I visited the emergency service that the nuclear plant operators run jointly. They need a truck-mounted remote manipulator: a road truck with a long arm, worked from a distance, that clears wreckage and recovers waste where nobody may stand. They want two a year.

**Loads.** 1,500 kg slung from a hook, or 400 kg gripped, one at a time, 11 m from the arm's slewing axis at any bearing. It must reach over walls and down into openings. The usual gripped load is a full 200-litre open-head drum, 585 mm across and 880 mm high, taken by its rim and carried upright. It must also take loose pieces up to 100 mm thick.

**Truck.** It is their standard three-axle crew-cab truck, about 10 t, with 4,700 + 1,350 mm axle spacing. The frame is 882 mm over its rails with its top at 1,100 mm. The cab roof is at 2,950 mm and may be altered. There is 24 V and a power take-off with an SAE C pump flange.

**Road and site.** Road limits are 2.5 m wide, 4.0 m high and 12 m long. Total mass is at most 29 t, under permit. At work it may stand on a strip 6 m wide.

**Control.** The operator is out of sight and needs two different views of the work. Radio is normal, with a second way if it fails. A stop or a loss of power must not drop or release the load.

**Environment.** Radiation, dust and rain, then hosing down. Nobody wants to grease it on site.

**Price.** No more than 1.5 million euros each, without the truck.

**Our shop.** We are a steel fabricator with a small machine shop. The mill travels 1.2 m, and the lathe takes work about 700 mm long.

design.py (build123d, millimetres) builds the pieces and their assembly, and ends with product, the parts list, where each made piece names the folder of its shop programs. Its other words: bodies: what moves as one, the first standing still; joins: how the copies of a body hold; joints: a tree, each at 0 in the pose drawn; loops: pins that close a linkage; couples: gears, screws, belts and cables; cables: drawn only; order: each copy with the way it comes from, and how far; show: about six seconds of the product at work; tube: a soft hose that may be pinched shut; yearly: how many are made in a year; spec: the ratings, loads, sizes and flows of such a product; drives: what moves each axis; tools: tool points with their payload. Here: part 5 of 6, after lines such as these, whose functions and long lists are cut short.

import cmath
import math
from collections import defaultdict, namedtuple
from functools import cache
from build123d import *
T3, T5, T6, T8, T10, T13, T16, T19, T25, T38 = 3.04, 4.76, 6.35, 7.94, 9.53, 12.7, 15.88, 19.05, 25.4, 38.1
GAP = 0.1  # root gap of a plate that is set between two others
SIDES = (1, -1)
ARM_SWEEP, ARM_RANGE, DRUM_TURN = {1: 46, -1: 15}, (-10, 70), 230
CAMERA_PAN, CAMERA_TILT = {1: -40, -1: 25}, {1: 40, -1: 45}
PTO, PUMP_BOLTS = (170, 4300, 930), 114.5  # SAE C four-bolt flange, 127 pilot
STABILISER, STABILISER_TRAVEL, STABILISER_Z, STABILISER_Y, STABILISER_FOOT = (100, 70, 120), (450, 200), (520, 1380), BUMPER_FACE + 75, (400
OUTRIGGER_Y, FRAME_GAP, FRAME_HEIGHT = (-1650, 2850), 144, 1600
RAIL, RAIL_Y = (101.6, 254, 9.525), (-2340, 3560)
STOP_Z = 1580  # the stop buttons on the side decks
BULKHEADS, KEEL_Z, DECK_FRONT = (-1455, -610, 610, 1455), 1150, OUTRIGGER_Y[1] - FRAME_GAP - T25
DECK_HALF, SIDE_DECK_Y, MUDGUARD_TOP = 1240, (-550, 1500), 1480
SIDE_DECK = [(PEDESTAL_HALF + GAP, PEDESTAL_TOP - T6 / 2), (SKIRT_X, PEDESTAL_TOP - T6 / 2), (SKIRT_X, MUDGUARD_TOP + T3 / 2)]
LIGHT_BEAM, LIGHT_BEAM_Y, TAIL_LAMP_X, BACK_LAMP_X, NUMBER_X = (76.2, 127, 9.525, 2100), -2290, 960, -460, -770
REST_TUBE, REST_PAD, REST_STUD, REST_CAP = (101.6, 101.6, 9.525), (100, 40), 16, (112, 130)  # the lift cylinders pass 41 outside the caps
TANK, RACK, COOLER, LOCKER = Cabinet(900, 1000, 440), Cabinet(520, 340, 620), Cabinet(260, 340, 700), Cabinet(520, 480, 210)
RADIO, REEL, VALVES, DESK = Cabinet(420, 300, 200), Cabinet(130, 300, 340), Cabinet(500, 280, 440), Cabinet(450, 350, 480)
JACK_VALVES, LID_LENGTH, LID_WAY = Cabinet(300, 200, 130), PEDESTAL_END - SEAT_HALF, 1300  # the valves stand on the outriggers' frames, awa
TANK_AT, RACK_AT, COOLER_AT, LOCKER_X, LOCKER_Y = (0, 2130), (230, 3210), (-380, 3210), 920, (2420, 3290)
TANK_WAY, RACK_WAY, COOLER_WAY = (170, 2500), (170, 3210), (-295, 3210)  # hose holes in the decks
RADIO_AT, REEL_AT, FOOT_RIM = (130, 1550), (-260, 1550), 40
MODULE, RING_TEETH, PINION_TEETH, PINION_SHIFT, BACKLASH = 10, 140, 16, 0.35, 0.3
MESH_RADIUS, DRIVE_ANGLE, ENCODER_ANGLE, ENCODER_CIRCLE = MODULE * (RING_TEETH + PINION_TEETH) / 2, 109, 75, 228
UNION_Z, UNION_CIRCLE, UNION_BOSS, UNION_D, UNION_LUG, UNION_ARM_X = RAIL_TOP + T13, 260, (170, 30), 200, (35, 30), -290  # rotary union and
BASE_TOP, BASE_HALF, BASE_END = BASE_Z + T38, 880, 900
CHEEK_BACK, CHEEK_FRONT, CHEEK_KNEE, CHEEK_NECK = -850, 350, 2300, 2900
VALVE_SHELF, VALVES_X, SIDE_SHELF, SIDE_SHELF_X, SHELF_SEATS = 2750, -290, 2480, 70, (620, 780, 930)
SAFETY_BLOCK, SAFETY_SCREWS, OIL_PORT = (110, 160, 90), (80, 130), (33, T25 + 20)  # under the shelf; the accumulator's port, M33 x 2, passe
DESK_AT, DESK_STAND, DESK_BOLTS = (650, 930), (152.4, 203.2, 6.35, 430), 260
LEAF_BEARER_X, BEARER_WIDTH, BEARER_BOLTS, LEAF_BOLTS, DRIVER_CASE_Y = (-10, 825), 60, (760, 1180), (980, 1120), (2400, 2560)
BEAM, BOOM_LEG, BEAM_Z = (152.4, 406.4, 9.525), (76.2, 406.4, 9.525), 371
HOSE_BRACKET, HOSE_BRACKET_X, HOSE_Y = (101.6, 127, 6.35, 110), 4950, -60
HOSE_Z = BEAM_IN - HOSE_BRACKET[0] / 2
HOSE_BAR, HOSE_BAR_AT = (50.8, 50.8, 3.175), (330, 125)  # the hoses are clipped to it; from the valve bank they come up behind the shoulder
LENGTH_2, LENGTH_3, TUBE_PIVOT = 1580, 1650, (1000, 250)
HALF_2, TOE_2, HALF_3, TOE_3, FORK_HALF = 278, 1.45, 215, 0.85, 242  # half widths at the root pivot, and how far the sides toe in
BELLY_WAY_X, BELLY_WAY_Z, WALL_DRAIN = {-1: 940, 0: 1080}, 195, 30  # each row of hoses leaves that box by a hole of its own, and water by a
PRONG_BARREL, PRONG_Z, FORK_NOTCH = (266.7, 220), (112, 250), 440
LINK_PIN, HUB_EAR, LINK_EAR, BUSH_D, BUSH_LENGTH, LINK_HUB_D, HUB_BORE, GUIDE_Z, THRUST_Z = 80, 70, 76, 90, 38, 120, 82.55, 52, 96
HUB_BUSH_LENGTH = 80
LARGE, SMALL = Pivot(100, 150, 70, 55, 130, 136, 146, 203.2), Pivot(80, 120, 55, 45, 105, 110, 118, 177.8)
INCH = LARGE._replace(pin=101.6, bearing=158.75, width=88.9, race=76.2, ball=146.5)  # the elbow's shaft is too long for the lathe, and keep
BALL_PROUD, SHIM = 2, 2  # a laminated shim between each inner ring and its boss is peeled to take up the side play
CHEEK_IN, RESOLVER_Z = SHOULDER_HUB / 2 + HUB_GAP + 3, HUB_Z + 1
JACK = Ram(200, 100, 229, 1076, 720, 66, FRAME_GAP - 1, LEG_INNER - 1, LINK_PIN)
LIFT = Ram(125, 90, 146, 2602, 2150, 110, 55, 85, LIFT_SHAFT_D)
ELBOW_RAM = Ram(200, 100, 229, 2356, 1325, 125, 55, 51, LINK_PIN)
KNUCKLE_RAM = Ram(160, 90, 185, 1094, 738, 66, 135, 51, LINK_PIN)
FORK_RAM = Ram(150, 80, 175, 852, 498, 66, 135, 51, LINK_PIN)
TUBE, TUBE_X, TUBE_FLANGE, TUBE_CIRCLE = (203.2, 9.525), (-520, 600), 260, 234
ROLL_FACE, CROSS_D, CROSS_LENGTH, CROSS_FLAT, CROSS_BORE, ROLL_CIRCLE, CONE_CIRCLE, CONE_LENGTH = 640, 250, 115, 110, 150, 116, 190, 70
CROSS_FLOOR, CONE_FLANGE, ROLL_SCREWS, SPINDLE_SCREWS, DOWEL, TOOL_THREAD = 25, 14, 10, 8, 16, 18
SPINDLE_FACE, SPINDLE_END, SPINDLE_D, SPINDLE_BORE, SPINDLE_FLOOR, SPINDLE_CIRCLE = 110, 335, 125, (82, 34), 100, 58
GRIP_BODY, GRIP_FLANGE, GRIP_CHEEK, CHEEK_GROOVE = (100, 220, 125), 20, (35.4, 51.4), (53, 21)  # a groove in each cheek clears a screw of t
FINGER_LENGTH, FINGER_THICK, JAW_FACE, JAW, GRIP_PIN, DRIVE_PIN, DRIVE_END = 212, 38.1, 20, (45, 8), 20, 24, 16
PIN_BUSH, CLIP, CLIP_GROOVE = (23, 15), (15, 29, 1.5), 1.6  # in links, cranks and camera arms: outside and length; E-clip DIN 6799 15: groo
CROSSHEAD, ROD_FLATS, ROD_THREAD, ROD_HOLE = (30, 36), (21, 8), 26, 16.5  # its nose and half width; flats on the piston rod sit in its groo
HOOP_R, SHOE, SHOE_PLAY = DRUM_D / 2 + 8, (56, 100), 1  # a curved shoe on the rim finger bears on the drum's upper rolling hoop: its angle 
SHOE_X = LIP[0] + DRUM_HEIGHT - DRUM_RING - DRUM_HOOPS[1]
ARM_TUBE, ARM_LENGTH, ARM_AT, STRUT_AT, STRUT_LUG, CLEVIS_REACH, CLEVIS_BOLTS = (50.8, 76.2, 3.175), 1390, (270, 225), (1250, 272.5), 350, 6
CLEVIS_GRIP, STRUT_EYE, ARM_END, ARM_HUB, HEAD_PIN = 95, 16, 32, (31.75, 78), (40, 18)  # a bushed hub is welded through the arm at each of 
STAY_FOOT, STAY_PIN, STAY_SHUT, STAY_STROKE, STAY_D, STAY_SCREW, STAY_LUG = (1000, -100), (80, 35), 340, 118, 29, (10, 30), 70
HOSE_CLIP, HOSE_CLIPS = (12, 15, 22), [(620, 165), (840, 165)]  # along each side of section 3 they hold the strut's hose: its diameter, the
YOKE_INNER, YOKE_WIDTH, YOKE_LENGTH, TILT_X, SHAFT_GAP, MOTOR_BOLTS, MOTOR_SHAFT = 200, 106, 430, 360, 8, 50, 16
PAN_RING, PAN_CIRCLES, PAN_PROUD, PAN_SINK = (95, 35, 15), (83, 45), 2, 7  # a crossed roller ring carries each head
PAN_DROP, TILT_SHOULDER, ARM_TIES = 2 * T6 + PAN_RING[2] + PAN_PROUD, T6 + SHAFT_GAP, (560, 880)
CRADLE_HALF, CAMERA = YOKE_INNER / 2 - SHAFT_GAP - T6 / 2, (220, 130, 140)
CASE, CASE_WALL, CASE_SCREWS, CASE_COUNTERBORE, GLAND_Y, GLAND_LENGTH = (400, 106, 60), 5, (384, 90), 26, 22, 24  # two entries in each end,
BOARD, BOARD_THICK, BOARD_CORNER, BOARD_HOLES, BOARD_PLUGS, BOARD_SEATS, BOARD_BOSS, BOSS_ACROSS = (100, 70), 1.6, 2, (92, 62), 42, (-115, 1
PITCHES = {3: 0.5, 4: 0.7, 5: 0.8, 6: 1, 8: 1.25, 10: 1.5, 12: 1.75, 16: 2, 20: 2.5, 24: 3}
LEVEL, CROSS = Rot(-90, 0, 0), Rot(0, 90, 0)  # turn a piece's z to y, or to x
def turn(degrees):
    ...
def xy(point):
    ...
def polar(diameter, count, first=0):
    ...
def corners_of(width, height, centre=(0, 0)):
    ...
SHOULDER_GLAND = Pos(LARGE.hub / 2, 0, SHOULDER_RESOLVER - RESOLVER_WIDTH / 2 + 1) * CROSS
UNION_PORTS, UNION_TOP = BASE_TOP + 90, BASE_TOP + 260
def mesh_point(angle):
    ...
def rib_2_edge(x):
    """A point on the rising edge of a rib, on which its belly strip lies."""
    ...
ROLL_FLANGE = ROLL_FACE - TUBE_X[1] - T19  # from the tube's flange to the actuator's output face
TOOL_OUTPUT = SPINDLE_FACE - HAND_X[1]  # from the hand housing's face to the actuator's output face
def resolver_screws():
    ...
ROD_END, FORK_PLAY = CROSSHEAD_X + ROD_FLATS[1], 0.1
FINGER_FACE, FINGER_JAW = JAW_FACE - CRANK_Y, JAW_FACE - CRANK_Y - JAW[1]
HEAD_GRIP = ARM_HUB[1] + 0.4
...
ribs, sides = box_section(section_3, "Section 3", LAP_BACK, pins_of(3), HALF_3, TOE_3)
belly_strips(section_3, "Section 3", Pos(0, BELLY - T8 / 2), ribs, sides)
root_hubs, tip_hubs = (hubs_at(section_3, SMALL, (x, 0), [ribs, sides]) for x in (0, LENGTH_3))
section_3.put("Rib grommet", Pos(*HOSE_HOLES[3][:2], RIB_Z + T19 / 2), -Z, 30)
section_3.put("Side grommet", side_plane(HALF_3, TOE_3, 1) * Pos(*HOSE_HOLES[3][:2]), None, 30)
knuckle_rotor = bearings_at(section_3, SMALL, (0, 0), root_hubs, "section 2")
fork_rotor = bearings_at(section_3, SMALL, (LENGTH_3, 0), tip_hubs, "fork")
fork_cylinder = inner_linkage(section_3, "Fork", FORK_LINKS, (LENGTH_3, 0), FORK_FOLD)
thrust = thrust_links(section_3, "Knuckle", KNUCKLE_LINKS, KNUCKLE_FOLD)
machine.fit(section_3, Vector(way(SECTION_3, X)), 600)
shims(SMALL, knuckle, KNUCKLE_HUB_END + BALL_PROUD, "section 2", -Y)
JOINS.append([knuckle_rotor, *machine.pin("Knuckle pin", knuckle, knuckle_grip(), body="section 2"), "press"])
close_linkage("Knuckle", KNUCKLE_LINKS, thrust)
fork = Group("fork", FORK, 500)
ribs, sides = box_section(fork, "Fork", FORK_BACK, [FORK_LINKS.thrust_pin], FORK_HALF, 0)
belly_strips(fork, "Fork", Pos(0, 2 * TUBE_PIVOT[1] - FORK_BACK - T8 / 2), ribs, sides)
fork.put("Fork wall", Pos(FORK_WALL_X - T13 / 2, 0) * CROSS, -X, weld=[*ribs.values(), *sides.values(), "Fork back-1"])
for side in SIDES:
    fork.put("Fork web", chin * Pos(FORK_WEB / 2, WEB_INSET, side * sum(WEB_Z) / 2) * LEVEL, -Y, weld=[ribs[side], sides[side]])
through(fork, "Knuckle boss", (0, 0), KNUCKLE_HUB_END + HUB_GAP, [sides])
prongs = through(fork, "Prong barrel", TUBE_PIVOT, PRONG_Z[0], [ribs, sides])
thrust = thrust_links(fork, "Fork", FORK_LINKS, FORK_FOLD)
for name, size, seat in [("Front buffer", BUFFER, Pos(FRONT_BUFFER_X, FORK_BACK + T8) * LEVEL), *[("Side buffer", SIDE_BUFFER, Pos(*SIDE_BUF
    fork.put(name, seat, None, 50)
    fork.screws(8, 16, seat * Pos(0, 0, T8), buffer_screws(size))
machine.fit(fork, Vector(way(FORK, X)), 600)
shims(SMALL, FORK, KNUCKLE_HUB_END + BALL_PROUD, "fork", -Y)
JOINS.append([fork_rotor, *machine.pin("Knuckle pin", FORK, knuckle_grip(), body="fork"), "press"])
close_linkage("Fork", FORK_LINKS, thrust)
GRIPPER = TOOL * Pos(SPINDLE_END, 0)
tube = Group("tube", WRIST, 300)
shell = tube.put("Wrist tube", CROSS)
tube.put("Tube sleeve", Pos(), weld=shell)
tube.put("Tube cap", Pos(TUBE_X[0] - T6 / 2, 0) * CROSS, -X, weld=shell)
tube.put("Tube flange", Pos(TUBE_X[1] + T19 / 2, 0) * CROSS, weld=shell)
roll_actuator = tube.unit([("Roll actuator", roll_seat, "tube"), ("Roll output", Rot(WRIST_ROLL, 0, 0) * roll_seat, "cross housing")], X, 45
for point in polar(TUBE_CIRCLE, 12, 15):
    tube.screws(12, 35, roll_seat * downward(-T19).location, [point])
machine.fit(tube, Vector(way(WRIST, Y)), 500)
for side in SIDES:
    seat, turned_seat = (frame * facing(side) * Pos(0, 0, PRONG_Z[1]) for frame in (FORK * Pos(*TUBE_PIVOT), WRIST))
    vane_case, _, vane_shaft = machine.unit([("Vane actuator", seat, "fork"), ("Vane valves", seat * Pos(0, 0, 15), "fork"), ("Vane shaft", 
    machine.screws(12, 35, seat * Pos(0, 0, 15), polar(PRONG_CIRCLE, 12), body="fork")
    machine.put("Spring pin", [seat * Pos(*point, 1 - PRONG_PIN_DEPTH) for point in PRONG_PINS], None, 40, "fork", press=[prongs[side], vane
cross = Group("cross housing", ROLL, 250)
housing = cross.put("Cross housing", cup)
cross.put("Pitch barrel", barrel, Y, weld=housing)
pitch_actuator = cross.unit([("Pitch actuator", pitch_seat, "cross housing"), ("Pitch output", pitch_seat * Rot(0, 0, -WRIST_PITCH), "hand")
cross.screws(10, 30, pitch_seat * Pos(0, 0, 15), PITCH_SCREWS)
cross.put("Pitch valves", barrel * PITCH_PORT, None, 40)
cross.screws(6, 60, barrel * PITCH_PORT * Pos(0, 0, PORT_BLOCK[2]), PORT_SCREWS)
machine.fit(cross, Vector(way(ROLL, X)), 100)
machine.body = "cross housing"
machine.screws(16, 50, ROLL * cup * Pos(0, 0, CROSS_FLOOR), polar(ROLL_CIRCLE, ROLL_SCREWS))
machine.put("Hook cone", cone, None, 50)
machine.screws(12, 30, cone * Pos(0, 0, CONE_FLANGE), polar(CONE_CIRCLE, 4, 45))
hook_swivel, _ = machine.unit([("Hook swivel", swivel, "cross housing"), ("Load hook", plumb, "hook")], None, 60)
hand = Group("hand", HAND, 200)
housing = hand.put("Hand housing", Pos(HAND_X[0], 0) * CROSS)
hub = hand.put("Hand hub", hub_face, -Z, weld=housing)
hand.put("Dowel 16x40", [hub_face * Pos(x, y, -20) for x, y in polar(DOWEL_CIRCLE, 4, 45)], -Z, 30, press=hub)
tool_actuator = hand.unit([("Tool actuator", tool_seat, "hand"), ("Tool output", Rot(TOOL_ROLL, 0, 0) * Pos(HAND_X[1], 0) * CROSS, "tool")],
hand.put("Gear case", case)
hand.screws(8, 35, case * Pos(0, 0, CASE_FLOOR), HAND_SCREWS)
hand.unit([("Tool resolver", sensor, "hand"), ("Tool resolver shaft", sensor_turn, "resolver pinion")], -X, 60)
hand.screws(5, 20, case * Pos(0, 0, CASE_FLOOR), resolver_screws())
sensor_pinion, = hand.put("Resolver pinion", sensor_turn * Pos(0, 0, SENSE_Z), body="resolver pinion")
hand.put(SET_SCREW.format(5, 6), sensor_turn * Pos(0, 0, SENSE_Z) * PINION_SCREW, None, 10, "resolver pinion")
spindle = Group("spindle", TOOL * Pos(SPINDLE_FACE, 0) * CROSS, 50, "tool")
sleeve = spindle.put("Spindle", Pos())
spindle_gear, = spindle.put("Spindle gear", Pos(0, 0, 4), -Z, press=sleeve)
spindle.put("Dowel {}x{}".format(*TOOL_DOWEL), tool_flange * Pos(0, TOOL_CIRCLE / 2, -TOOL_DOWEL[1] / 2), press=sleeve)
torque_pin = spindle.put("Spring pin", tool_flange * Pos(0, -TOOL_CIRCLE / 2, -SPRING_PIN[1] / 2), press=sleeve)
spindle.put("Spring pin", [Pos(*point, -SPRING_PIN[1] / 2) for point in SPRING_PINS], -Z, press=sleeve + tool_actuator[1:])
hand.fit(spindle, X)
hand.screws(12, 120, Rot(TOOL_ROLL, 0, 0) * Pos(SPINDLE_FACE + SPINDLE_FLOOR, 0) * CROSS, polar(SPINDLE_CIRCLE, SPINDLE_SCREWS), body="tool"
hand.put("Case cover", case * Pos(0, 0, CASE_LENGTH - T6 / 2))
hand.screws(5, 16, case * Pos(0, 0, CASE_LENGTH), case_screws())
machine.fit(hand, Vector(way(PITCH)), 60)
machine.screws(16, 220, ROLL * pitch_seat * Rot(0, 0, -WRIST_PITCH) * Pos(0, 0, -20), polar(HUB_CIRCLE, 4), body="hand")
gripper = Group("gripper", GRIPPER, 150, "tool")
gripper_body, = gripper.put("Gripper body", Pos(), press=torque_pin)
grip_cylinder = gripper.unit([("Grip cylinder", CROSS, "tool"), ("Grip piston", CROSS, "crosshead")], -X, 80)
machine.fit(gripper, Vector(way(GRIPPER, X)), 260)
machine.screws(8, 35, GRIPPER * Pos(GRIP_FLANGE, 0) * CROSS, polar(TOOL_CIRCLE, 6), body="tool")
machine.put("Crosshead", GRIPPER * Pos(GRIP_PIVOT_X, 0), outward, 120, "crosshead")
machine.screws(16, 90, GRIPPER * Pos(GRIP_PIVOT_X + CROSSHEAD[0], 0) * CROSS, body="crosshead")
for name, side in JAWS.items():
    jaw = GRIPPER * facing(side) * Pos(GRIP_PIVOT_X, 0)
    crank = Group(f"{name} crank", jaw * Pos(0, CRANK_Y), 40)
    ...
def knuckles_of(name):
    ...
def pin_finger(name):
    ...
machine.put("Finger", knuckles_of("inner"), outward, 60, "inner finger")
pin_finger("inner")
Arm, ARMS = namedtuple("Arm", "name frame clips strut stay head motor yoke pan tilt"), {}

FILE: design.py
for hand_name, side in zip(("left", "right"), SIDES):
    wall = SECTION_3 * side_plane(HALF_3, TOE_3, side) * Rot(90 * side, 0, 0) * Pos(0, T13 / 2)  # x along the section, y outward
    arm_seat, strut_seat = (wall * Pos(x, 0, -side * y) for x, y in (ARM_AT, STRUT_AT))
    up, out, name = facing(-side), Vector(way(wall, Y)), f"{hand_name} camera arm"
    machine.body = "section 3"
    for seat in (arm_seat, strut_seat):
        machine.put("Clevis", seat * CROSS, out, 50)
        machine.bolts(12, 20, seat * Pos(0, T8) * LEVEL, [(way_ * CLEVIS_BOLTS / 2, 0) for way_ in SIDES])
    clips = [SECTION_3 * side_plane(HALF_3, TOE_3, side) * Pos(x, y, side * T13 / 2) * Rot(0, 90 - 90 * side, 0) for x, y in HOSE_CLIPS]
    machine.put("Hose clip", clips, None, 30)
    for clip in clips:
        machine.bolts(8, 12, clip * Pos(0, 0, 2))
    arm = arm_seat * Pos(0, CLEVIS_REACH) * Rot(0, 0, 90 - ARM_SWEEP[side])
    spar = Group(name, arm, 60)
    shell = spar.put("Camera arm", Plane.YZ.location)
    collar = HEAD_GRIP / 2 + HEAD_PIN[1]
    stay_plane = Pos(0, 0, -side * (collar - STAY_SCREW[1] / 2))
    spar.put("Stay lug", stay_plane * Pos(*STAY_FOOT, side * (STAY_SCREW[1] + T13) / 2), -Y, weld=shell)
    arm_hubs = {x: spar.put("Arm hub", Pos(x, 0), Z, 100, weld=shell) for x in (0, STRUT_LUG, ARM_LENGTH)}
    for x, hub in arm_hubs.items():
        for way_ in SIDES:
            spar.put("Pin bush", Pos(x, 0, way_ * (ARM_HUB[1] - PIN_BUSH[1]) / 2), way_ * Z, press=hub)
    for end in (Pos(0, 0, ARM_LENGTH + ARM_END), Pos(0, 0, -ARM_END) * FLIP):
        spar.put("Arm plug", Plane.YZ.location * end, press=shell)
    for x in ARM_TIES:
        spar.lay("Arm tie", Pos(x, 0) * Plane.YZ.location * facing(side), "tied", tie=shell)
    machine.fit(spar, out, 120)
    machine.clip_pin("Clevis pin", arm * up, CLEVIS_GRIP + 0.4)
    lug = complex(ARM_AT[0] - STRUT_AT[0], CLEVIS_REACH) + STRUT_LUG * turn(90 - ARM_SWEEP[side])
    strut = cylinder(machine, "Strut", f"{hand_name} strut", strut_seat, complex(0, CLEVIS_REACH), lug, "section 3", name, out, 120)
    machine.clip_pin("Clevis pin", strut_seat * Pos(0, CLEVIS_REACH) * up, CLEVIS_GRIP + 0.4)
    machine.clip_pin("Clevis pin", arm * Pos(STRUT_LUG, 0) * up * Pos(0, 0, (STRUT_AT[1] - ARM_AT[1] + STRUT_EYE / 2 - ARM_HUB[1] / 2) / 2), CLEVIS_GRIP + 0.4, name)
    level = f"{hand_name} level"
    hinge(name, "section 3", name, arm, ARM_RANGE, ARM_SWEEP[side], -Z, after={level: ARM_RANGE[1] - ARM_SWEEP[side]})  # the controller moves the two together
    drive(name, strut, 1000, 1200, 10)

    tip = arm * Pos(ARM_LENGTH, 0) * Rot(0, 0, ARM_SWEEP[side] - 90)
    bracket = tip * Pos(0, 0, -side * collar) * Rot(-90 * side, 0, 0)
    motor = bracket * pan_seat().location * Pos(0, 0, -T6 / 2)
    pan, yoke_name, camera_name = motor * Rot(0, 0, CAMERA_PAN[side]), f"{hand_name} yoke", f"{hand_name} camera"
    head = Group(f"{hand_name} head", Location(), 60)
    head.put("Head bracket", bracket)
    pan_motor = head.unit([("Gearmotor", motor * Rot(0, 0, 90 + 90 * side), head.name), ("Pan shaft", pan, yoke_name)], Vector(way(motor, -Z)), 30)
    head.screws(5, 12, motor * Pos(0, 0, T6), corners_of(MOTOR_BOLTS, MOTOR_BOLTS))
    head.put("Pan spacer", motor * Pos(0, 0, 1.5 * T6))
    head.unit([("Pan outer ring", motor * Pos(0, 0, 2 * T6), head.name), ("Pan inner ring", pan * Pos(0, 0, 2 * T6), yoke_name)])
    head.screws(4, 20, motor * Pos(0, 0, 2 * T6 + PAN_RING[2] - PAN_SINK), PAN_OUTER)
    yoke = Group(yoke_name, pan * Pos(0, 0, PAN_DROP), 60)
    top = yoke.put("Yoke top", Pos(0, 0, T13 / 2))
    legs = {way_: Plane((0, way_ * (YOKE_INNER + T6) / 2, 0), x_dir=Z, z_dir=way_ * Y).location for way_ in SIDES}
    inboard = -side
    _, idle_leg = (yoke.put("Yoke leg", legs[way_], weld=top) for way_ in (inboard, side))
    look = turn(CAMERA_TILT[side])
    tilt = Plane((0, 0, TILT_X), x_dir=-Y, z_dir=(look.real, 0, look.imag)).location
    ends = {way_: tilt * Plane.ZY.location * Rot(0, 0, 90) * facing(way_) for way_ in SIDES}  # x up the camera, z toward that leg
    tilt_seat = legs[inboard] * Pos(TILT_X, 0, T6 / 2) * FLIP * Rot(0, 0, 90)
    tilt_motor = yoke.unit([("Gearmotor", tilt_seat, yoke_name), ("Gearmotor shaft", ends[inboard] * Pos(0, 0, YOKE_INNER / 2 + T6) * FLIP, camera_name)], inboard * Y, 30)
    yoke.screws(5, 12, tilt_seat * Pos(0, 0, T6), corners_of(MOTOR_BOLTS, MOTOR_BOLTS))
    yoke.put("Camera cradle", tilt, [side * 7 * Y, 200 * Z], body=camera_name)
    yoke.put("Tilt bush", legs[side] * Pos(TILT_X, 0, T6 / 2), press=idle_leg)
    yoke.put("Tilt trunnion", ends[side] * Pos(0, 0, CRADLE_HALF + T6 / 2), body=camera_name)
    for way_ in SIDES:
        inside = ends[way_] * Pos(0, 0, CRADLE_HALF - T6 / 2) * FLIP
        yoke.put("Clamp disc", inside * Pos(0, 0, T5 / 2), None, 20, camera_name)
        yoke.screws(8, 20, inside * Pos(0, 0, T5), body=camera_name)
    head.fit(yoke, Vector(way(pan)), 30)
    head.screws(4, 20, yoke.frame * Pos(0, 0, T13), PAN_INNER, body=yoke_name)
    head.unit([("Camera", yoke.frame * tilt, camera_name), ("Camera lens", yoke.frame * tilt * Pos(0, 0, CAMERA[0] / 2), camera_name)], None, 300)
    head.screws(5, 12, yoke.frame * tilt * Pos(0, -CAMERA[1] / 2 - T6) * Rot(90, 0, 0), camera_screws(), body=camera_name)
    lamp_ends = ["Spot lamp", PLUG][::side] + [GLAND, PLUG][::side]  # lamp and gland lie at the camera's front
    for way_, kind, boards, ends in ((inboard, "driver", BOARD_SEATS[:1], [GLAND] * 4), (side, "lamp", (), lamp_ends)):
        electronics(head, f"{hand_name} {kind} case", yoke.frame * legs[way_] * Pos(YOKE_LENGTH - CASE[0] / 2, 0, T6 / 2), boards, ends, yoke_name)
    machine.clip_pin("Head pin", tip * up, HEAD_GRIP, head.name)
    machine.fit(head, Vector(way(bracket, Y)), 200)
    machine.bolts(12, 20, bracket * Pos(0, T6) * LEVEL, body=head.name)
    stay_foot, stay_eye = complex(*STAY_FOOT), ARM_LENGTH + complex(STAY_PIN[0], -STAY_PIN[1]) * turn(ARM_SWEEP[side] - 90)
    stay = cylinder(machine, "Stay", f"{hand_name} stay", arm * stay_plane, stay_foot, stay_eye, name, head.name, [280 * Vector(way(arm * pointing(stay_foot, stay_eye), -X)), 250 * Vector(way(arm, -Y))])
    for point, end, body in ((stay_foot, up, name), (stay_eye, facing(side), head.name)):
        machine.put("Shoulder screw", arm * stay_plane * Pos(*xy(point)) * end * Pos(0, 0, -STAY_SCREW[1] / 2), None, 50, body)
    hinge(level, name, head.name, tip, ARM_RANGE, ARM_SWEEP[side])
    drive(level, stay, 110, 140, 5)
    hinge(f"{hand_name} pan", head.name, yoke_name, pan, (-170, 170), CAMERA_PAN[side])
    drive(f"{hand_name} pan", pan_motor, 8, 20, 20)
    hinge(f"{hand_name} tilt", yoke_name, camera_name, yoke.frame * tilt, (-30, 90), CAMERA_TILT[side], X)
    drive(f"{hand_name} tilt", tilt_motor, 8, 20, 20)
    ARMS[side] = Arm(name, arm, clips, strut_seat * pointing(complex(0, CLEVIS_REACH), lug), arm * stay_plane * pointing(stay_foot, stay_eye), head.name, motor * Rot(0, 0, 90 + 90 * side), yoke_name, yoke.frame, yoke.frame * tilt)

# The drum stands under the jaws, which hold its rim. A full one puts 3.9 kN on the lip and 5.2 kN on the shoe, against a grip of 8.4 kN; the rim finger's two pins then carry 67 kN each.

rim_finger, hoop = Group("outer finger", knuckles_of("outer"), 60), Pos(SHOE_X, FINGER_JAW - HOOP_R)
machine.put("Drum", Pos(*spot(rim_finger.frame * hoop, 0, -GAP, 0)[:2]) * Rot(0, 0, DRUM_TURN), -Z, 100, "tool")
heel = rim_finger.put("Rim finger", Pos())
rim_finger.put("Rim shoe", hoop * Plane.YZ.location * Pos(0, 0, -SHOE[1] / 2), -Y, weld=heel)
machine.fit(rim_finger, -Vector(way(GRIPPER, Y)), 300)  # its lip closes on the rim from the side
pin_finger("outer")

# ---------------------------------------------------------------- materials and bought parts

GREY, YELLOW, DARK = "#b9bec4 paint", "#f2a93b paint", "#26292c paint"
S355, ALLOY, STAINLESS = "structural steel S355", "alloy steel 42CrMo4", "stainless steel 304"
PIECES = {}


def made(material, finish, names):
    for name in names.split(", "):
        PIECES[name] = {"folder": name.lower().replace(" ", "_"), "material": material, "finish": finish}


def bought(unit, *parts):
    """Each part is a name, a finish, kilograms, and a material or its threads."""
    for name, finish, kilograms, *more in parts:
        PIECES[name] = {"bought": unit, "finish": finish, "grams": round(1000 * kilograms, 1), **{"material" if isinstance(entry, str) else "threads": entry for entry in more}}


def tapped(size, depth, seat, points=((0, 0),), pitch=None, male=False):
    """Threads that begin on the seat and run along its -z."""
    return [{"male": male, "d": size, "pitch": pitch or PITCHES[size], "from": spot(seat, x, y, 0), "to": spot(seat, x, y, -depth)} for x, y in points]


def stud(size, length, pitch=None):
    return tapped(size, length, Pos(), pitch=pitch, male=True)


made(S355, GREY, "Subframe rail, Rail spacer, Tail rail, Fore rail, Shear plate, Pedestal floor, Pedestal wall, Bulkhead, Pedestal lid, Ring seat, Side deck, Mudguard, Tank deck, Keel plate, Keel wall, Fore deck, Rest post, Rest bar, Rest cap, Rest horn, Tail web, Tail top, Tail cap, Light beam, Gear guard, Guard lug")
made(S355, GREY, "Outrigger frame, Frame cover, Frame tie, Pin collar, Leg side, Leg belly, Leg top, Leg hub, Foot plate, Foot lug")
made(S355, GREY, "Turret base, Platform bearer, Lift foot web, Inner cheek, Outer cheek, Lift foot lug, Turret front, Turret back, Valve shelf, Side shelf, Platform, Platform leaf, Leaf bearer, Handrail, Knee rail, Drive seat, Union arm, Desk stand, Desk plate, Cheek boss, Pin boss")
made(S355, GREY, "Boom leg, Boom beam, Beam cap, Splice web, Splice strap, Root plate, Cross belly, Cross back, Cross wall, Cross rib, Lift lug, Lift boss, Gooseneck, Gooseneck boss, Head plate, Head rib, Head bridge, Head wall, Hose bar, Hose bracket, Shoulder hub, Shaft cap")
made(S355, GREY, ", ".join(f"{section} {plate_}" for section in ("Section 2", "Section 3", "Fork") for plate_ in ("back", "side", "rib", "belly")))
made(S355, GREY, ", ".join(f"{joint} {kind} link" for joint in ("Elbow", "Knuckle", "Fork") for kind in ("guide", "thrust")))
made(S355, GREY, "Section 2 wall, Fork wall, Fork web, Elbow hub, Knuckle hub, Knuckle boss, Link hub, Prong barrel, Clevis, Camera arm, Arm hub, Stay lug, Head bracket, Pan spacer")
made(S355, YELLOW, "Wrist tube, Tube sleeve, Tube cap, Tube flange, Cross housing, Pitch barrel, Hand housing, Hand hub")
made(S355, DARK, "Hook cone")
made(S355, "white paint", "Number plate")
made(ALLOY, "zinc steel", "Outrigger pin, Link pin, Foot pin, Knuckle pin, Shoulder pin, Node pin")
made(ALLOY, "#dfe3e6 paint", "Rim finger, Toothed finger")
made(S355, "#dfe3e6 paint", "Rim shoe")
made(ALLOY, "steel", "Spindle gear, Resolver pinion, Drive pin")
made("hardened shaft steel", "steel", "Elbow pin, Lift shaft")
made(STAINLESS, "stainless steel", "Spindle, Gripper body, Finger, Tilt trunnion, Clamp disc")
made("wear steel 450 HB", "zinc steel", "Crosshead, Bell crank, Finger link")
made("stainless steel 420", "stainless steel", "Body pin, Finger pin, Clevis pin, Head pin")
made("acetal (POM)", "black plastic", "Tilt bush")
made("aluminium 6061-T6", YELLOW, "Gear case, Case cover")
made("aluminium 6061-T6", "#dfe3e6 paint", "Electronics case")
made("aluminium 5052-H32", GREY, "Yoke top, Yoke leg, Camera cradle")
made("FR4", "green plastic", "Driver board")

bought("three-axle truck with crew cab, power take-off and 24 V supply", ("Chassis", DARK, 7300, tapped(12, 25, pump_seat, corners_of(PUMP_BOLTS, PUMP_BOLTS))), ("Cab", GREY, 1500),
       ("Wheel", "#4d565c paint", 45), ("Tyre", "black rubber", 68, "rubber NR"), ("Side window", "#22343c plastic", 8, "glass"), ("Rear window", "#22343c plastic", 18, "glass"),
       ("Windscreen", "#22343c plastic", 30, "glass"), ("Beacon", "#e8902a plastic", 1.5), ("Headlamp", "white plastic", 1.5))
bought("load-sensing piston pump 120 L/min 350 bar, SAE C, with standby valve and normally open dump valve, 24 V 0.8 A each", ("Pump", DARK, 45))
bought("front stabiliser: hydraulic cylinder {}/{} x {} with foot, 24 V 0.8 A valve, holding valve and pressure switch".format(*STABILISER[:2], sum(STABILISER_TRAVEL)), ("Stabiliser barrel", GREY, 42), ("Stabiliser rod", "chrome", 48))
bought("oil tank 400 L with 10 micron return filter, filled", ("Oil tank", GREY, 480))
bought("oil cooler with fan 24 V 300 W", ("Oil cooler", "#4d565c paint", 40))
bought("19-inch control rack 24 V 300 W with safety relay, key switch, six fuses, inclinometer, video amplifiers and twelve 2 A outputs", ("Control rack", GREY, 70))
bought("two outrigger valves, 24 V 0.8 A coils, with hand levers and pressure switches", ("Outrigger valves", "#4d565c paint", 16))
bought("tool locker", ("Locker", GREY, 18))
bought("radio set 24 V 40 W with two video transmitters", ("Radio box", GREY, 15))
bought("cable reel with slip ring, and control cable with two coaxial cores", ("Cable reel", "#4d565c paint", 35))
bought("load-sensing bank of 8 proportional valves, two 24 V 0.8 A coils each, with hand levers and junction box", ("Valve bank", "#4d565c paint", 90))
bought("control desk with three joysticks 24 V 15 W", ("Control desk", "#dfe3e6 paint", 25, tapped(10, 20, FLIP, corners_of(DESK_BOLTS, DESK_BOLTS)) + tapped(22, 14, Pos(90, -150, DESK.height), pitch=1.5)))
bought("two-channel stop button 24 V, M22", ("Stop button", "red plastic", 0.1, stud(22, T6, 1.5)))
bought("bladder accumulator 10 L 350 bar", ("Accumulator", GREY, 38, stud(*OIL_PORT, 2)))
bought("accumulator safety block: inlet check valve, relief valve set to 350 bar, shut-off valve and normally open bleed valve 24 V 0.8 A", ("Safety block", "zinc steel", 11, tapped(OIL_PORT[0], OIL_PORT[1] - T25 + 4, FLIP, pitch=2)))
bought("pressure filter 10 micron 350 bar", ("Pressure filter", GREY, 18, stud(20, T25)))
bought("work lamp 24 V 70 W", ("Work lamp", "white paint", 2, stud(20, T25)))
bought("tail lamp 24 V 21 W", ("Tail lamp", "#c9a9a4 plastic", 0.5, stud(8, 9)))
bought("reversing lamp 24 V 21 W", ("Reversing lamp", "white plastic", 0.5, stud(8, 9)))
bought("rubber buffer 410 x 170 x 85 on a steel plate", ("Front buffer", "black rubber", 10, "rubber NR"))
bought("rubber buffer 300 x 150 x 75 on a steel plate", ("Side buffer", "black rubber", 6, "rubber NR"))
bought("round rubber buffer 100 x 40 on an M16 stud", ("Rest pad", "black rubber", 0.6, "rubber NR", stud(REST_STUD, T13)))
bought(f"three-row roller slewing ring with lip seals, module {MODULE}, {RING_TEETH} hardened teeth", ("Slewing ring gear", "blackened steel", 315), ("Slewing ring inner", "blackened steel", 330))
for name, kilograms in (("Lower", 3), ("Upper", 2.8)):
    bought(f"epoxy grout for slewing rings, {kilograms} kg", (f"{name} grout", "#5a5f58 plastic", kilograms, "epoxy"))
bought("three-way rotary union 350 bar 120 L/min, with slip ring: 8 x 15 A, 8 signal rings and 2 coaxial", ("Union stator", "steel", 38), ("Union rotor", DARK, 62))
bought(f"slew drive: 32 cm3 hydraulic motor, counterbalance valves set to 150 bar, spring brake and 115:1 planetary gearbox, with eccentric spigot and case-hardened pinion shaft, module {MODULE}, {PINION_TEETH} teeth", ("Slew drive", GREY, 90), ("Slew drive shaft", "steel", 25))
bought(f"multi-turn absolute encoder 24 V with limit switches and {PINION_TEETH}-tooth pinion", ("Slew encoder", GREY, 4), ("Encoder pinion", "black plastic", 0.6))
for kind, ram, barrel_kg, rod_kg in (("Jack", JACK, 115, 75), ("Lift cylinder", LIFT, 105, 140), ("Elbow cylinder", ELBOW_RAM, 290, 150), ("Knuckle cylinder", KNUCKLE_RAM, 80, 54), ("Fork cylinder", FORK_RAM, 60, 36)):
    bought(f"hydraulic cylinder {ram.bore}/{ram.rod} x {ram.stroke}, 350 bar, with PTFE-lined bushes in its eyes, holding valves and pressure sensors", (f"{kind} barrel", GREY, barrel_kg), (f"{kind} rod", "chrome", rod_kg))
bought(f"hydraulic cylinder 32/16 x {STRUT_STROKE}, 100 bar, with PTFE-lined bushes in its eyes and holding valves", ("Strut barrel", GREY, 3), ("Strut rod", "chrome", 1.2))
bought(f"in-line electric cylinder 2 kN x {STAY_STROKE}, self-locking, IP67, 24 V 1 A, with PTFE-lined bushes in its eyes, bus controller and position sensor", ("Stay barrel", DARK, 0.8), ("Stay rod", "chrome", 0.3))
bought("hydraulic cylinder 63/25 x 16, 350 bar, with pilot-operated check valve, relief valve set to 280 bar and two-way plug-in stem", ("Grip cylinder", "steel", 3.1, tapped(36, GRIP_FLANGE - 2, Pos(0, 0, GRIP_FLANGE - 2), pitch=2, male=True)),
       ("Grip piston", "chrome", 0.9, tapped(16, ROD_THREAD, Pos(0, 0, ROD_END))))
for pivot, number, kilograms in ((LARGE, "GE100", 4.4), (SMALL, "GE80", 2.3), (INCH, "GEZ400", 7)):
    size = size_of(pivot)
    bought(f"sealed spherical plain bearing {number} with PTFE fabric liner", (f"{size} bearing outer ring", "steel", 0.5 * kilograms), (f"{size} bearing inner ring", "chrome", 0.5 * kilograms))
    bought(f"laminated stainless shim {pivot.pin} x {pivot.ball} x {SHIM}, in leaves of 0.1", (f"{size} shim", "stainless steel", 0.02 * kilograms))
    bought(f"sealed pancake resolver with captive rotor and tolerance rings, 16 bits, {pivot.pin} x {pivot.seat}", (f"{size} resolver stator", "blackened steel", 0.7), (f"{size} resolver rotor", "copper", 0.5))
bought("hydraulic vane actuator 10 kNm, 180 degrees between its end stops, with hollow shaft, two-way swivel, bus valve 24 V 0.6 A, holding valves and resolver", ("Vane actuator", GREY, 26), ("Vane valves", DARK, 4), ("Vane shaft", "steel", 16))
bought("helical rotary actuator 7 kNm, 360 degrees, with bus valve 24 V 0.6 A, holding valves, resolver and two-way rotary union", ("Roll actuator", YELLOW, 52, tapped(12, 16, FLIP, polar(TUBE_CIRCLE, 12, 15))),
       ("Roll output", "steel", 20, tapped(16, 30, Pos(0, 0, ROLL_FLANGE), polar(ROLL_CIRCLE, ROLL_SCREWS))))
bought("helical rotary actuator 3.6 kNm, 200 degrees, with resolver", ("Pitch actuator", YELLOW, 12), ("Pitch output", "steel", 9))
bought("helical rotary actuator 1.7 kNm, 360 degrees, with two bus valves 24 V 0.6 A, for itself and its tool, holding valves and rotary union", ("Tool actuator", "stainless steel", 18),
       ("Tool output", "steel", 6, tapped(12, 24, Pos(0, 0, TOOL_OUTPUT), polar(SPINDLE_CIRCLE, SPINDLE_SCREWS))))
bought("bus valve 24 V 0.6 A and double holding valve with two O-ring stems, for that actuator", ("Pitch valves", "stainless steel", 1.4))
bought("housed multi-turn absolute resolver, 16 bits a turn, 58 across", ("Tool resolver", GREY, 0.6, tapped(5, 12, Pos(), [(0, y) for _, y in resolver_screws()])), ("Tool resolver shaft", "steel", 0.06))
bought("swivel hoist ring M24 with latched hook, 2.5 t in any direction", ("Hook swivel", YELLOW, 0.9, stud(24, 40)), ("Load hook", YELLOW, 1.4))
bought("servo motor with worm gearbox, IP67 with face seal, 24 V 12 W, 8 Nm, with magnetic angle sensor and limit switches", ("Gearmotor", DARK, 1.1, tapped(5, 10, Pos(), corners_of(MOTOR_BOLTS, MOTOR_BOLTS))),
       ("Gearmotor shaft", "steel", 0.15, tapped(8, 18, Pos(0, 0, TILT_SHOULDER + T6 - 0.5))), ("Pan shaft", "steel", 0.2))
bought("sealed crossed roller ring 35 x 95 x 15", ("Pan outer ring", "steel", 0.4), ("Pan inner ring", "steel", 0.25, tapped(4, PAN_RING[2], Pos(0, 0, PAN_RING[2] + PAN_PROUD), PAN_INNER)))
bought("shielded zoom camera 24 V 12 W with 75 ohm video output and dose-rate probe", ("Camera", "#56707f paint", 7, tapped(5, 10, Pos(0, -CAMERA[1] / 2) * Rot(90, 0, 0), camera_screws())), ("Camera lens", "#3a3d40 paint", 1.2))
bought("spot lamp 24 V 20 W on an M20 stalk", ("Spot lamp", "white paint", 0.3, stud(20, 10, 1.5)))
bought("cable gland M20 x 1.5 for one cable of 5 to 11", ("Cable gland", "nickel", 0.04, stud(20, 10, 1.5)))
for name, section_, kilograms in (("Rail", RAIL, 0.13), ("Beam", LIGHT_BEAM, 0.05), ("Leg", BOOM_LEG, 0.16), ("Arm", ARM_TUBE, 0.02)):
    bought(f"ribbed plug for box section {section_[0]} x {section_[1]}", (f"{name} plug", "#8d939a plastic", kilograms, "LDPE"))
for name, hole, kilograms in (("Rib", 60, 0.03), ("Side", 60, 0.02), ("Wall", 120, 0.05)):
    bought(f"rubber grommet {hole - 10} in {hole} for a {name.lower()}", (f"{name} grommet", "black rubber", kilograms, "rubber NBR"))
bought("rubber edge trim, cut to length", ("Edge trim", "black rubber", 0.02, "rubber NBR"))
bought("sponge cord 3 mm, joined to a ring of 290", ("Case seal", "black rubber", 0.003, "rubber EPDM"))
bought("stainless steel band clamp 30 x 0.7 with buckle", ("Hose band", "stainless steel", 0.2, "stainless steel 304"))
PIECES["Hose band"]["flexible"] = True
bought("rubber cable strap 19 x 2", ("Arm tie", "black rubber", 0.012, "rubber EPDM"))
bought("rubber-lined clip DIN 3016 {} x {}".format(*HOSE_CLIP), ("Hose clip", "zinc steel", 0.012))
bought("blanking plug M20 x 1.5", ("Blanking plug", "nickel", 0.03, stud(20, 10, 1.5)))
for name, length in (("Bush", BUSH_LENGTH), ("Hub bush", HUB_BUSH_LENGTH)):  # good for 140 MPa as they swing, and 400 at rest
    bought(f"high-load filament-wound bush with PTFE liner, {LINK_PIN} x {BUSH_D} x {length}", (name, "black plastic", 0.0025 * length))
bought("self-locking nut KMK15, M75 x 2", ("Locknut KMK15", "steel", 0.35, tapped(75, 16, Pos(0, 0, 16), pitch=2)))
bought("self-locking nut KMK19, M95 x 2", ("Locknut KMK19", "steel", 0.7, tapped(95, 20, Pos(0, 0, 20), pitch=2)))
bought("wrapped stainless bush with PTFE liner, {} x {} x {}".format(GRIP_PIN, *PIN_BUSH), ("Pin bush", "stainless steel", 0.011))  # good for 140 MPa as it swings, and 250 at rest
bought(f"E-clip DIN 6799 {CLIP[0]}", ("E-clip", "blackened steel", 0.003, "spring steel"))
bought("shoulder screw ISO 7379 {} x {}, M8, with thread lock".format(*STAY_SCREW), ("Shoulder screw", "blackened steel", 0.033, stud(8, 13)))
bought("slotted spring pin ISO 8752 12 x 30", ("Spring pin", "blackened steel", 0.017, "spring steel"))
bought("open-head steel drum 200 L", ("Drum", YELLOW, 20))
PIECES["Drum"]["prop"] = True
STANDARD = {"Frame nut": "ISO7040 M20"}

for kind, standard in (("Cap screw", "ISO4762"), ("Bolt", "ISO4017"), ("Set screw", "ISO4026"), ("Dowel", "ISO2338")):
    STANDARD |= {name: name.replace(kind, standard).removesuffix(" with thread lock") for name in PLACES if name.startswith(kind)}
PIECES |= {name: {"bought": part} for name, part in STANDARD.items()}

# ---------------------------------------------------------------- hoses and cables

# A twin hose or a bundle is drawn as one round line, without its couplings, clips, tees and splices
CABLES = []
BLACK, PALE, RED, PURPLE = "#1d1f21 rubber", "#d9dcdf plastic", "#a5342f plastic", "#9a6fc0 plastic"


def on(body, frame, *points):
    return [(body, Vector(spot(frame, *point))) for point in points]


def truck(*points):
    return on("truck", Location(), *points)


def cable(diameter, finish, *stretches):
    """A hose or cable through stations, each on a body; at each it heads from the one before to the one after."""
    stations = [station for stretch in stretches for station in stretch]
    points = [point for _, point in stations]
    headings = [(after - before).normalized() for before, after in zip(points[:1] + points, points[1:] + points[-1:])]
    CABLES.append({"d": diameter, "finish": finish, "through": [[body, [round(v, 1) for v in point], [round(v, 3) for v in heading]] for (body, point), heading in zip(stations, headings)]})


def to_block(body, barrel, ram, *lead):
    """Down on to the valve block of a cylinder, by a swaged elbow."""
    top = ram.outside / 2 + 55
    return on(body, barrel, *lead, (450, top + 60, 0), (450, top, 0))


def barrel_of(kind, number=1):
    return PLACES[f"{kind} barrel"][number - 1]


def from_valves(z, height=2980):
    face = VALVES_X + VALVES.length / 2
    return on("turret", BOOM, (face, height, z), (face + 90, height + 5, z))


def over_bar(z):
    """Out of the back of the valve bank, and up past the shoulder's axis on to the hose bar: this stretch keeps its length, however the boom stands."""
    back, bar_top = VALVES_X - VALVES.length / 2, HOSE_BAR_AT[1] + HOSE_BAR[1] / 2 + 14
    rise = on("turret", BOOM, (back, 3050, z), (back - 70, 3055, z), (back - 125, 3125, z))
    return rise + on("section 1", SECTION_1, (HOSE_BAR_AT[0] - 60, bar_top, z), (HOSE_BAR_AT[0] + 60, bar_top, z))


def up_section_1(side, row, column, arch):
    """One lane of a bundle: it arches between the legs, and follows a beam toward its bracket."""
    y, z = HOSE_Y + 32 * row, side * (HOSE_Z - 12 + 17 * column)
    start = -side * (115 + 60 * row + 15 * column)
    return over_bar(start) + on("section 1", SECTION_1, (arch - 280, y + 130 - arch / 10, start * 1.3), (arch, y - 20, 0), (arch + 260, y, 0.8 * z), (2200, y, z), (3000, y, z), (3700, y, z))


def entry_of(case, number, *lengths):
    """Stations before a gland of that case, at those lengths from its mouth, and in the mouth."""
    body, seat, _, _ = CASES[case]
    return on(body, seat * case_entries()[number], *[(0, 0, GLAND_LENGTH + length) for length in (*lengths, 0)])


def over_elbow(side, row, column):
    """On along the beam, and through a loop into the channel beside a rib of section 2."""
    y, z, lane = HOSE_Y + 32 * row, side * (HOSE_Z - 12 + 17 * column), side * (212 + 15 * column)
    beam = on("section 1", SECTION_1, (HOSE_BRACKET_X, y, z), (6200, y, z), (6750 + 12 * row, y - 10, z), (7050 + 32 * row, -330, lane), (7190 + 25 * row, -730 + 25 * row, lane))
    return beam + on("section 2", SECTION_2, (340 - 32 * row, -130, lane), (270 - 32 * row, 80, lane), (340 - 15 * row, 165 + 30 * row, lane))


def over_knuckle(side, row, column):
    """Out of that channel by its belly, and through a loop on to the outside of section 3."""
    x, y, lane = BELLY_WAY_X[row], 170 + 30 * row, side * (BELLY_WAY_Z - 5 + 10 * column)
    inside = on("section 2", SECTION_2, (600, y, side * (212 + 15 * column)), (x - 200, y + 70, lane), (x - 70, y + 45, lane), (x, rib_2_edge(x).imag - T19 / 2, lane))
    below = on("section 2", SECTION_2, (x + 30, -30, lane), (LENGTH_2 - 340 + 60 * row, -170 + 30 * row, side * (285 + 17 * column)))
    return inside + below + on("section 3", SECTION_3, (-40, -260 + 30 * row, side * (310 + 17 * column)), (200, -120 + 25 * row, side * (330 + 17 * column)))


# On the truck: suction, pressure, return, load-sense and drain hoses; supply and bus to the turret
pump_back, UNDER_KEEL = PTO[1] - 320, KEEL_Z - 40
cable(50, BLACK, truck((*TANK_WAY, DECK_TOP), (170, 2505, 1150), (170, 2700, 990), (170, 3300, 980), (170, pump_back - 150, 980), (170, pump_back, 980)))


def to_union(x, y):
    """From under the keel plate up to the union's stator."""
    return truck((x, 2000, UNDER_KEEL), (x, 900, UNDER_KEEL), (x, 420, UNDER_KEEL), (x, y + 70, 1190), (x, y, 1280), (x, y, UNION_Z - UNION_BOSS[1]))


def from_union(angle, height=UNION_PORTS, r=UNION_D / 2):
    """Out of the side of its rotor."""
    return on("turret", PLAN * Rot(0, 0, angle), (r, 0, height), (r + 70, 0, height + 15))


shelf_hole = [(-640, VALVE_SHELF - 250), (-640, VALVE_SHELF + 60)]
valves_back = VALVES_X - VALVES.length / 2
filter_top, block_x, block_y = Vector(SIDE_SHELF_X, SIDE_SHELF + T25 / 2 + 600, -SHELF_SEATS[1]), SIDE_SHELF_X + SAFETY_BLOCK[1] / 2, SIDE_SHELF - T25 / 2 - SAFETY_BLOCK[2] / 2
cable(32, BLACK, truck((170, pump_back, 870), (160, pump_back - 200, 870), (80, 3200, 1000), (70, 2650, 1040), (70, 2430, UNDER_KEEL)), to_union(50, 0))
cable(32, BLACK, from_union(60), on("turret", BOOM, (130, 2170, -215), (150, 2430, -210), (260, 2720, -330), (330, 2800, -470), (330, 3020, -720), (230, 3260, filter_top.Z), (90, 3220, filter_top.Z), tuple(filter_top)))
cable(25, BLACK, on("turret", BOOM, (SIDE_SHELF_X + 55, 2620, filter_top.Z), (240, 2600, filter_top.Z), (310, 2480, -730), (250, block_y, -660), (block_x, block_y, -650)))  # filter to safety block
cable(25, BLACK, on("turret", BOOM, (block_x, block_y + 20, -595), (260, 2465, -590), (330, 2620, -470), (200, 2790, -260), (-20, 2830, -200), (VALVES_X + VALVES.length / 2, 2830, -200)))  # on to the bank
cable(16, BLACK, on("turret", BOOM, (block_x, block_y - 25, -595), (290, 2410, -580), (375, 2590, -470), (240, 2750, -240), (-20, 2865, -160), (VALVES_X + VALVES.length / 2, 2865, -160)))  # relief and bleed, to the bank's return
cable(6, BLACK, from_valves(-30, 2790), on("turret", BOOM, (270, 2600, -220), (410, 2520, -450), (350, 2390, -580), (220, 2320, -620), (SIDE_SHELF_X + 50, 2345, -SHELF_SEATS[0])))  # the bleed valve's coil
cable(20, BLACK, truck((170, pump_back + 60, 1040), (168, pump_back + 50, 1110), (140, 3820, 1150), (125, 3400, 1075), (120, 2750, 1070), (128, 2520, 1130), (TANK_WAY[0] - 40, TANK_WAY[1], 1230), (TANK_WAY[0] - 40, TANK_WAY[1], DECK_TOP)))  # the pump's case drain
cable(12, BLACK, truck((130, pump_back + 100, 1015), (70, pump_back + 80, 1030), (30, 3750, 1060), (60, 3200, 1060), (100, 2650, 1090), *[(105, y, UNDER_KEEL) for y in (2400, 900, 420)], (105, 100, 1140), (70, -40, 1230), (45, -50, UNION_Z - UNION_BOSS[1])))  # load sense
cable(12, BLACK, from_union(140), on("turret", BOOM, (-420, 2220, -110), *[(*point, -60) for point in shelf_hole], (-570, 2910, -60), (valves_back, 2930, -60)))
cable(32, BLACK, on("turret", BOOM, (valves_back, 2930, 60), (-570, 2910, 60), *[(*point, 60) for point in shelf_hole[::-1]], (-450, 2180, 100)), from_union(205)[::-1])
cable(32, BLACK, to_union(-50, 0)[::-1], truck((-110, 2430, UNDER_KEEL), (-200, 2700, 1050), (-280, 3050, 1060), (*COOLER_WAY, 1250), (*COOLER_WAY, DECK_TOP)))
cable(32, BLACK, truck((COOLER_AT[0], COOLER_AT[1] - COOLER.length / 2, 1700), (COOLER_AT[0] + 60, 2930, 1720), (-260, 2700, 1830), (-250, TANK_AT[1] + 400, 1835)))
cable(20, BLACK, truck((230, 3170, DECK_TOP), (230, 3180, 1250), (250, 3500, 1150), (262, 4000, 1050), (262, PTO[1], 1040)))


def from_rack(k):
    x, lane = RACK_WAY[0] - 50 + 22 * k, RACK_WAY[0] + 80 + 17 * k
    return truck((x, RACK_WAY[1] + 30, DECK_TOP), (x, RACK_WAY[1] + 10, 1200), (lane, 3000, 1070), (lane, 2700, 1070), (lane - 10, 2450, UNDER_KEEL))


case_x = CHEEK_BACK - T13 - CASE[2] / 2
slip_ring = UNION_TOP - 50, UNION_D / 2 - 25
cable(16, BLACK, from_rack(0), to_union(0, 50))
cable(11, BLACK, from_rack(3), truck((140, 2200, 1100)), to_union(0, -50)[1:])  # video and the stop chain
cable(16, BLACK, from_union(0, *slip_ring), on("turret", BOOM, (190, 2350, 10), (60, 2650, 20)), from_valves(20, 2790)[::-1])
cable(11, BLACK, from_union(170, *slip_ring), on("turret", BOOM, (-400, 2130, -40), (-850, 2150, -60), (-930, 2200, -200), (case_x, 2320, -310)), entry_of(0, 3, 45))
cable(11, BLACK, entry_of(0, 2, 45)[::-1], on("turret", BOOM, (case_x, sum(DRIVER_CASE_Y) / 2, -320)), entry_of(1, 3, 45))
for case, (out, z) in enumerate(((340, 200), (300, 170))):  # outputs, to the bank's coils
    cable(11, BLACK, entry_of(case, 0, 45)[::-1], on("turret", BOOM, (case_x, DRIVER_CASE_Y[case] + 120, out), (-910, 2780, out - 20), (-900, 2930, z + 50), (-800, 2980, z + 10), (-560, 2940, z), (valves_back, 2930, z)))
cable(8, BLACK, from_rack(1), truck((262, 2000, UNDER_KEEL), (262, 500, UNDER_KEEL), (262, -1300, UNDER_KEEL), (250, -1480, 1095), (240, -1850, 1070), (200, -2200, 1250), (RADIO_AT[0], -2260, 1340), (RADIO_AT[0], -2260, RADIO_AT[1] - RADIO.length / 2)))
cable(8, BLACK, truck((RADIO_AT[0] - RADIO.width / 2, -2300, 1560), (-140, -2330, 1555), (REEL_AT[0] + REEL.width / 2, -2350, REEL_AT[1])))
cable(8, BLACK, truck((RACK_AT[0] - RACK.width / 2, 3250, 1900), (-140, 3250, 1870), (COOLER_AT[0] + COOLER.width / 2, 3250, 1900)))
for side in SIDES:
    stop_x, stop_y = SIDE_DECK[1][0] - T6 / 2, sum(SIDE_DECK_Y) / 2
    past_valves = truck((RACK_AT[0] + side * 40, RACK_AT[1] - RACK.length / 2, 1660)) + (truck((140, 2995, 1650), (-190, 2990, 1640)) if side < 0 else [])
    cable(8, BLACK, past_valves, truck((side * 270, 2850, 1630), (side * 430, 2715, 1630), (side * 555, 2560, 1620), (side * 560, 2100, 1600), (side * 800, 1600, 1590), (side * 1000, stop_y + 250, STOP_Z),
                                       (side * 1130, stop_y + 10, STOP_Z), (side * stop_x, stop_y, STOP_Z)))
for end, y in zip(("rear", "front"), OUTRIGGER_Y):
    forward, port = math.copysign(1, y), FRAME_HEIGHT + T13 + 70
    tee = truck((50, 420, UNDER_KEEL), (40, 330 + 110 * forward, 1160)) + ([] if forward > 0 else truck((150, 0, 1190), (30, -420, 1210)))  # off the pressure and return hoses
    lead = from_rack(4) + truck((190 + 15 * forward, 2000, UNDER_KEEL), (190 + 15 * forward, 700, UNDER_KEEL), (130, 520 * forward, 1170))  # from the rack's outputs
    for diameter, side, start in ((20, 1, tee), (11, -1, lead)):
        x = 18 * side
        under = truck(*[(x, forward * out, z) for out, z in ((550, 1290), (555, 1420), (610, 1495), (720, 1520), (LID_WAY - 130, 1560), (LID_WAY - 10, 1690), (LID_WAY + 80, 1755))])
        deck = truck(*[(side * out, *point) for out, *point in ((200, 1500, 1750), (470, 1580, 1730), (545, 1800, 1700), (550, 2500, 1685), (440, 2680, port), (170, 2680, port))]) if forward > 0 else truck((3 * x, -1480, port + 45))
        cable(diameter, BLACK, start, under, deck, truck((4 * x, y - forward * JACK_VALVES.length / 2, port)))
    for side in SIDES:
        body, barrel = JACKS[end, side]
        lane = y - 85
        cable(18, BLACK, truck((side * JACK_VALVES.width / 2, lane + 15, port), (side * 300, lane, port), (side * 520, lane, port - 5), (side * 690, lane + 30, port - 90)), to_block(body, barrel, JACK, (370, 310, 0)))
for diameter, z, start in ((18, 860, truck((160, pump_back - 200, 870), (280, pump_back - 100, 855))), (6, 835, truck((235, 3270, DECK_TOP), (235, 3280, 1250), (290, 3600, 1000)))):  # to the stabiliser
    cable(diameter, BLACK, start, truck(*[(310, y, z) for y in (4250, 5500, 6750)], (300, 6950, z - 85), (240, STABILISER_Y - 40, z - 130), (STABILISER[2] / 2 + 60, STABILISER_Y, z - 140)))
cable(6, BLACK, truck((200, 3270, DECK_TOP), (200, 3280, 1250), (210, 3550, 1120), (190, pump_back - 120, 1030), (190, pump_back, 1020)))  # the pump's valves
lamp_y, lamp_x = LIGHT_BEAM_Y - LIGHT_BEAM[0] / 2 - 20, TAIL_LAMP_X + 50
cable(6, BLACK, from_rack(2), truck((280, 2000, UNDER_KEEL), (280, 500, UNDER_KEEL), (280, -1300, UNDER_KEEL), (275, -1480, 1095), (275, -1850, 1060), (320, -2130, 995), (480, -2260, 955), (900, -2290, 962), (lamp_x, lamp_y + 10, 945), (lamp_x, lamp_y, LIGHT_Z - 60)))
cable(6, BLACK, truck((lamp_x - 100, lamp_y, LIGHT_Z - 60), (lamp_x - 130, lamp_y + 10, 950), (700, -2310, 962), (-300, -2310, 962), (BACK_LAMP_X + 30, lamp_y + 10, 948), (BACK_LAMP_X + 10, lamp_y, LIGHT_Z - 62)))
cable(6, BLACK, truck((BACK_LAMP_X - 10, lamp_y, LIGHT_Z - 62), (BACK_LAMP_X - 30, lamp_y + 15, 945), (-580, -2290, 962), (-900, -2290, 962), (-lamp_x, lamp_y + 20, 945), (-lamp_x, lamp_y, LIGHT_Z - 60)))

# On the turret: slew motors, encoder, desk, lamp and lift cylinders
for hand_name, side, number in (("left", 1, 1), ("right", -1, 2)):
    x, z = mesh_point(DRIVE_ANGLE)
    cable(20, BLACK, on("turret", BOOM, (valves_back, 3010, side * 210), (-620, 3010, side * 215), (-880, 2990, side * 280), (-930, 2900, side * 480), (-700, 2700, side * 660), (x - 40, 2520, side * z), (x, BASE_TOP + 520, side * z)))
    top = LIFT.outside / 2 + 55
    cable(22, BLACK, from_valves(side * 130, 2800), on("turret", BOOM, (200, 2740, side * 200), (400, 2470, side * 290), (600, 2450, side * 380)),
          to_block(f"{hand_name} lift cylinder barrel", barrel_of("Lift cylinder", number), LIFT, (170, 90, -side * 150), (360, top + 70, -side * 50)))
cable(8, BLACK, from_valves(60, 2790), on("turret", BOOM, (300, 2560, 200), (450, 2330, 250), (480, 2100, 330), (920, 1990, 400), (950, 1990, 720), (820, 2200, 900), (760, 2310, 930), (DESK_AT[0] + 110, BASE_TOP + T6 + DESK_STAND[3], DESK_AT[1])))
cable(5, BLACK, on("turret", platform.frame * desk, (0, -110, 0), (40, -130, 200), (90, -150, DESK.height - 80), (90, -150, DESK.height - T6)))  # inside the desk, to its stop button
cable(8, BLACK, from_valves(-60, 2790), on("turret", BOOM, (300, 2520, -200), (400, 2470, -420), (360, 2450, -560), (260, 2200, -720), (mesh_point(ENCODER_ANGLE)[0], BASE_TOP + 120, -mesh_point(ENCODER_ANGLE)[1])))
cable(8, BLACK, from_valves(-90, 2790), on("turret", BOOM, (250, 2620, -260), (330, 2570, -480), (240, 2530, -860), (SIDE_SHELF_X + 22, SIDE_SHELF + 30, -SHELF_SEATS[2])))

# Up the boom: hydraulics on the left, resolvers on the right, and a strut hose and a camera cable on each side
cable(22, RED, up_section_1(1, 1, -1, 880), on("elbow cylinder barrel", barrel_of("Elbow cylinder"), (250, 150, 190), (400, 230, 70)), to_block("elbow cylinder barrel", barrel_of("Elbow cylinder"), ELBOW_RAM))
cable(22, BLACK, up_section_1(1, 1, 1, 1650), over_elbow(1, 1, 1), on("section 2", SECTION_2, (440, 265, 195), (445, 283, 110)), to_block("knuckle cylinder barrel", barrel_of("Knuckle cylinder"), KNUCKLE_RAM))
cable(22, BLACK, up_section_1(1, 0, 1, 1350), over_elbow(1, 0, 1), over_knuckle(1, 0, 1), on("section 3", SECTION_3, (520, 110, 300), (800, 250, 290), (878, 280, 215), (875, 282, 110)), to_block("fork cylinder barrel", barrel_of("Fork cylinder"), FORK_RAM))
valves_z = PRONG_Z[1] + 40
cable(26, PALE, up_section_1(1, -1, 1, 1050), over_elbow(1, -1, 1), over_knuckle(1, -1, 1), on("section 3", SECTION_3, (520, 60, 260), (800, 130, 330), (900, 190, 560), (1150, 190, 640), (1520, 170, 480)),
      on("fork", FORK, (230, 40, 350), (560, 190, valves_z), (TUBE_PIVOT[0] - 80, TUBE_PIVOT[1], valves_z)))
trunk = up_section_1(-1, 0, 1, 1250) + over_elbow(-1, 0, 1) + over_knuckle(-1, 0, 1)
cable(12, BLACK, trunk, on("section 3", SECTION_3, (520, 60, -250), (800, 100, -225), (1250, 110, -225), (1480, 50, -285)), on("fork", FORK, (0, -90, -305), (300, 30, -265), (600, 200, -valves_z), (TUBE_PIVOT[0] - 80, TUBE_PIVOT[1], -valves_z)))
gland_z = spot(hub_seats[-1] * SHOULDER_GLAND)[2]
cable(8, BLACK, over_bar(-235), on("section 1", SECTION_1, (450, 215, -280), (380, 275, -360), (240, 260, gland_z), (205, 170, gland_z), (205, 60, gland_z), *[(x, 0, gland_z) for x in (160, 130, 100, LARGE.seat / 2)]))
for body, frame, pivot, lead in (("section 2", SECTION_2, INCH, [(250, 60, -227), (240, -60, -200), (215, -60, -120)]),
                                 ("section 3", SECTION_3, SMALL, [(-40, -260, -327), (-90, -160, -180), (-90, -80, -120)])):
    r = pivot.seat / 2 - 7
    inward = r * complex(*lead[-1][:2]) / abs(complex(*lead[-1][:2]))
    cable(6, BLACK, on(body, frame, *lead, (*xy(1.4 * inward), -105), (*xy(inward), -125), (*xy(inward), -RESOLVER_Z)))
cable(6, BLACK, on("section 3", SECTION_3 * Pos(LENGTH_3, 0), (-170, 50, -285), (-170, 0, -170), (-140, 0, -120), (-60, 0, -112), (-54, 0, -RESOLVER_Z)))

for hand_name, side in zip(("left", "right"), SIDES):
    arm, yoke_side = ARMS[side], side * (YOKE_INNER / 2 + T6 + CASE[2] / 2)
    strut_lane, camera_lane = ((side, row, -1) for row in (-1, 0))
    cable(12, BLACK, up_section_1(*strut_lane, 1150), over_elbow(*strut_lane), over_knuckle(*strut_lane), on("section 3", SECTION_3, (450, 90, side * 245)),
          *[on("section 3", clip, *[(side * x, -HOSE_CLIP[2], HOSE_CLIP[0] / 2 + 2.5) for x in (-40, -12, 12, 40)]) for clip in arm.clips], on("section 3", SECTION_3, (1020, 130, side * 270)),
          on(f"{hand_name} strut barrel", arm.strut, (135, 0, side * 70), (115, 0, side * 21)))
    belly, rise = side * (ARM_TUBE[1] / 2 + 8), 70 if side > 0 else 0
    driver, lamp = 3 - side, 4 - side  # their cases
    front = (1 + side) // 2  # of the driver case's entries; the lamp case is turned the other way
    cable(11, PURPLE, up_section_1(*camera_lane, 1500), over_elbow(*camera_lane), over_knuckle(*camera_lane), on(arm.name, arm.frame, (130, -22, belly + side * 60), (330, -22, belly + side * 8), *[(x + way_ * 30, -10, belly) for x in ARM_TIES for way_ in SIDES[::-1]], (1000, -130, belly)),
          on(arm.yoke, arm.pan, (-60, -side * 420, 350 - rise), (0, -side * 290, 530 - rise), (GLAND_Y, -yoke_side - side * 45, 525)), entry_of(driver, front))
    cable(5, BLACK, on(arm.name, arm.frame, (ARM_TIES[1] + 40, -10, belly), (950, -60, belly - side * 20), (985, -135, 0)), on(f"{hand_name} stay barrel", arm.stay, (40, -45, side * 10), (60, -STAY_D / 2, 0)))
    cable(8, BLACK, entry_of(driver, 2 + front)[::-1], on(arm.yoke, arm.pan, (35, -yoke_side, -18), (75, -0.8 * yoke_side, 0), (75, 0, 20), (75, 0.8 * yoke_side, 0), (35, yoke_side, -18)), entry_of(lamp, 3 - front))
    cable(6, BLACK, entry_of(driver, 3 - front)[::-1], on(arm.yoke, arm.pan, (-GLAND_Y, -yoke_side - side * 30, -40), (-40, -yoke_side - side * 110, -60)), on(arm.head, arm.motor, (0, 190, -45), (0, 130, -22)))
    cable(6, BLACK, entry_of(driver, 1 - front)[::-1], on(arm.yoke, arm.pan, (-40, -yoke_side, 490), (-130, -0.6 * yoke_side, 430), (-190, -0.2 * yoke_side, 290)),
          on(f"{hand_name} camera", arm.tilt, (0, 0, -CAMERA[0] / 2 - 50), (0, 0, -CAMERA[0] / 2)))

# Inside the cases: from each gland to a board's plug, in the valve cases the supply at -x and the outputs at +x; on to the second board or the tilt motor; and the spot lamp's lead
way_in, middle, plug_top = CASE[0] / 2 - 10, CASE[2] / 2, CASE[2] - CASE_WALL - BOARD_BOSS - BOARD_THICK - 9.5
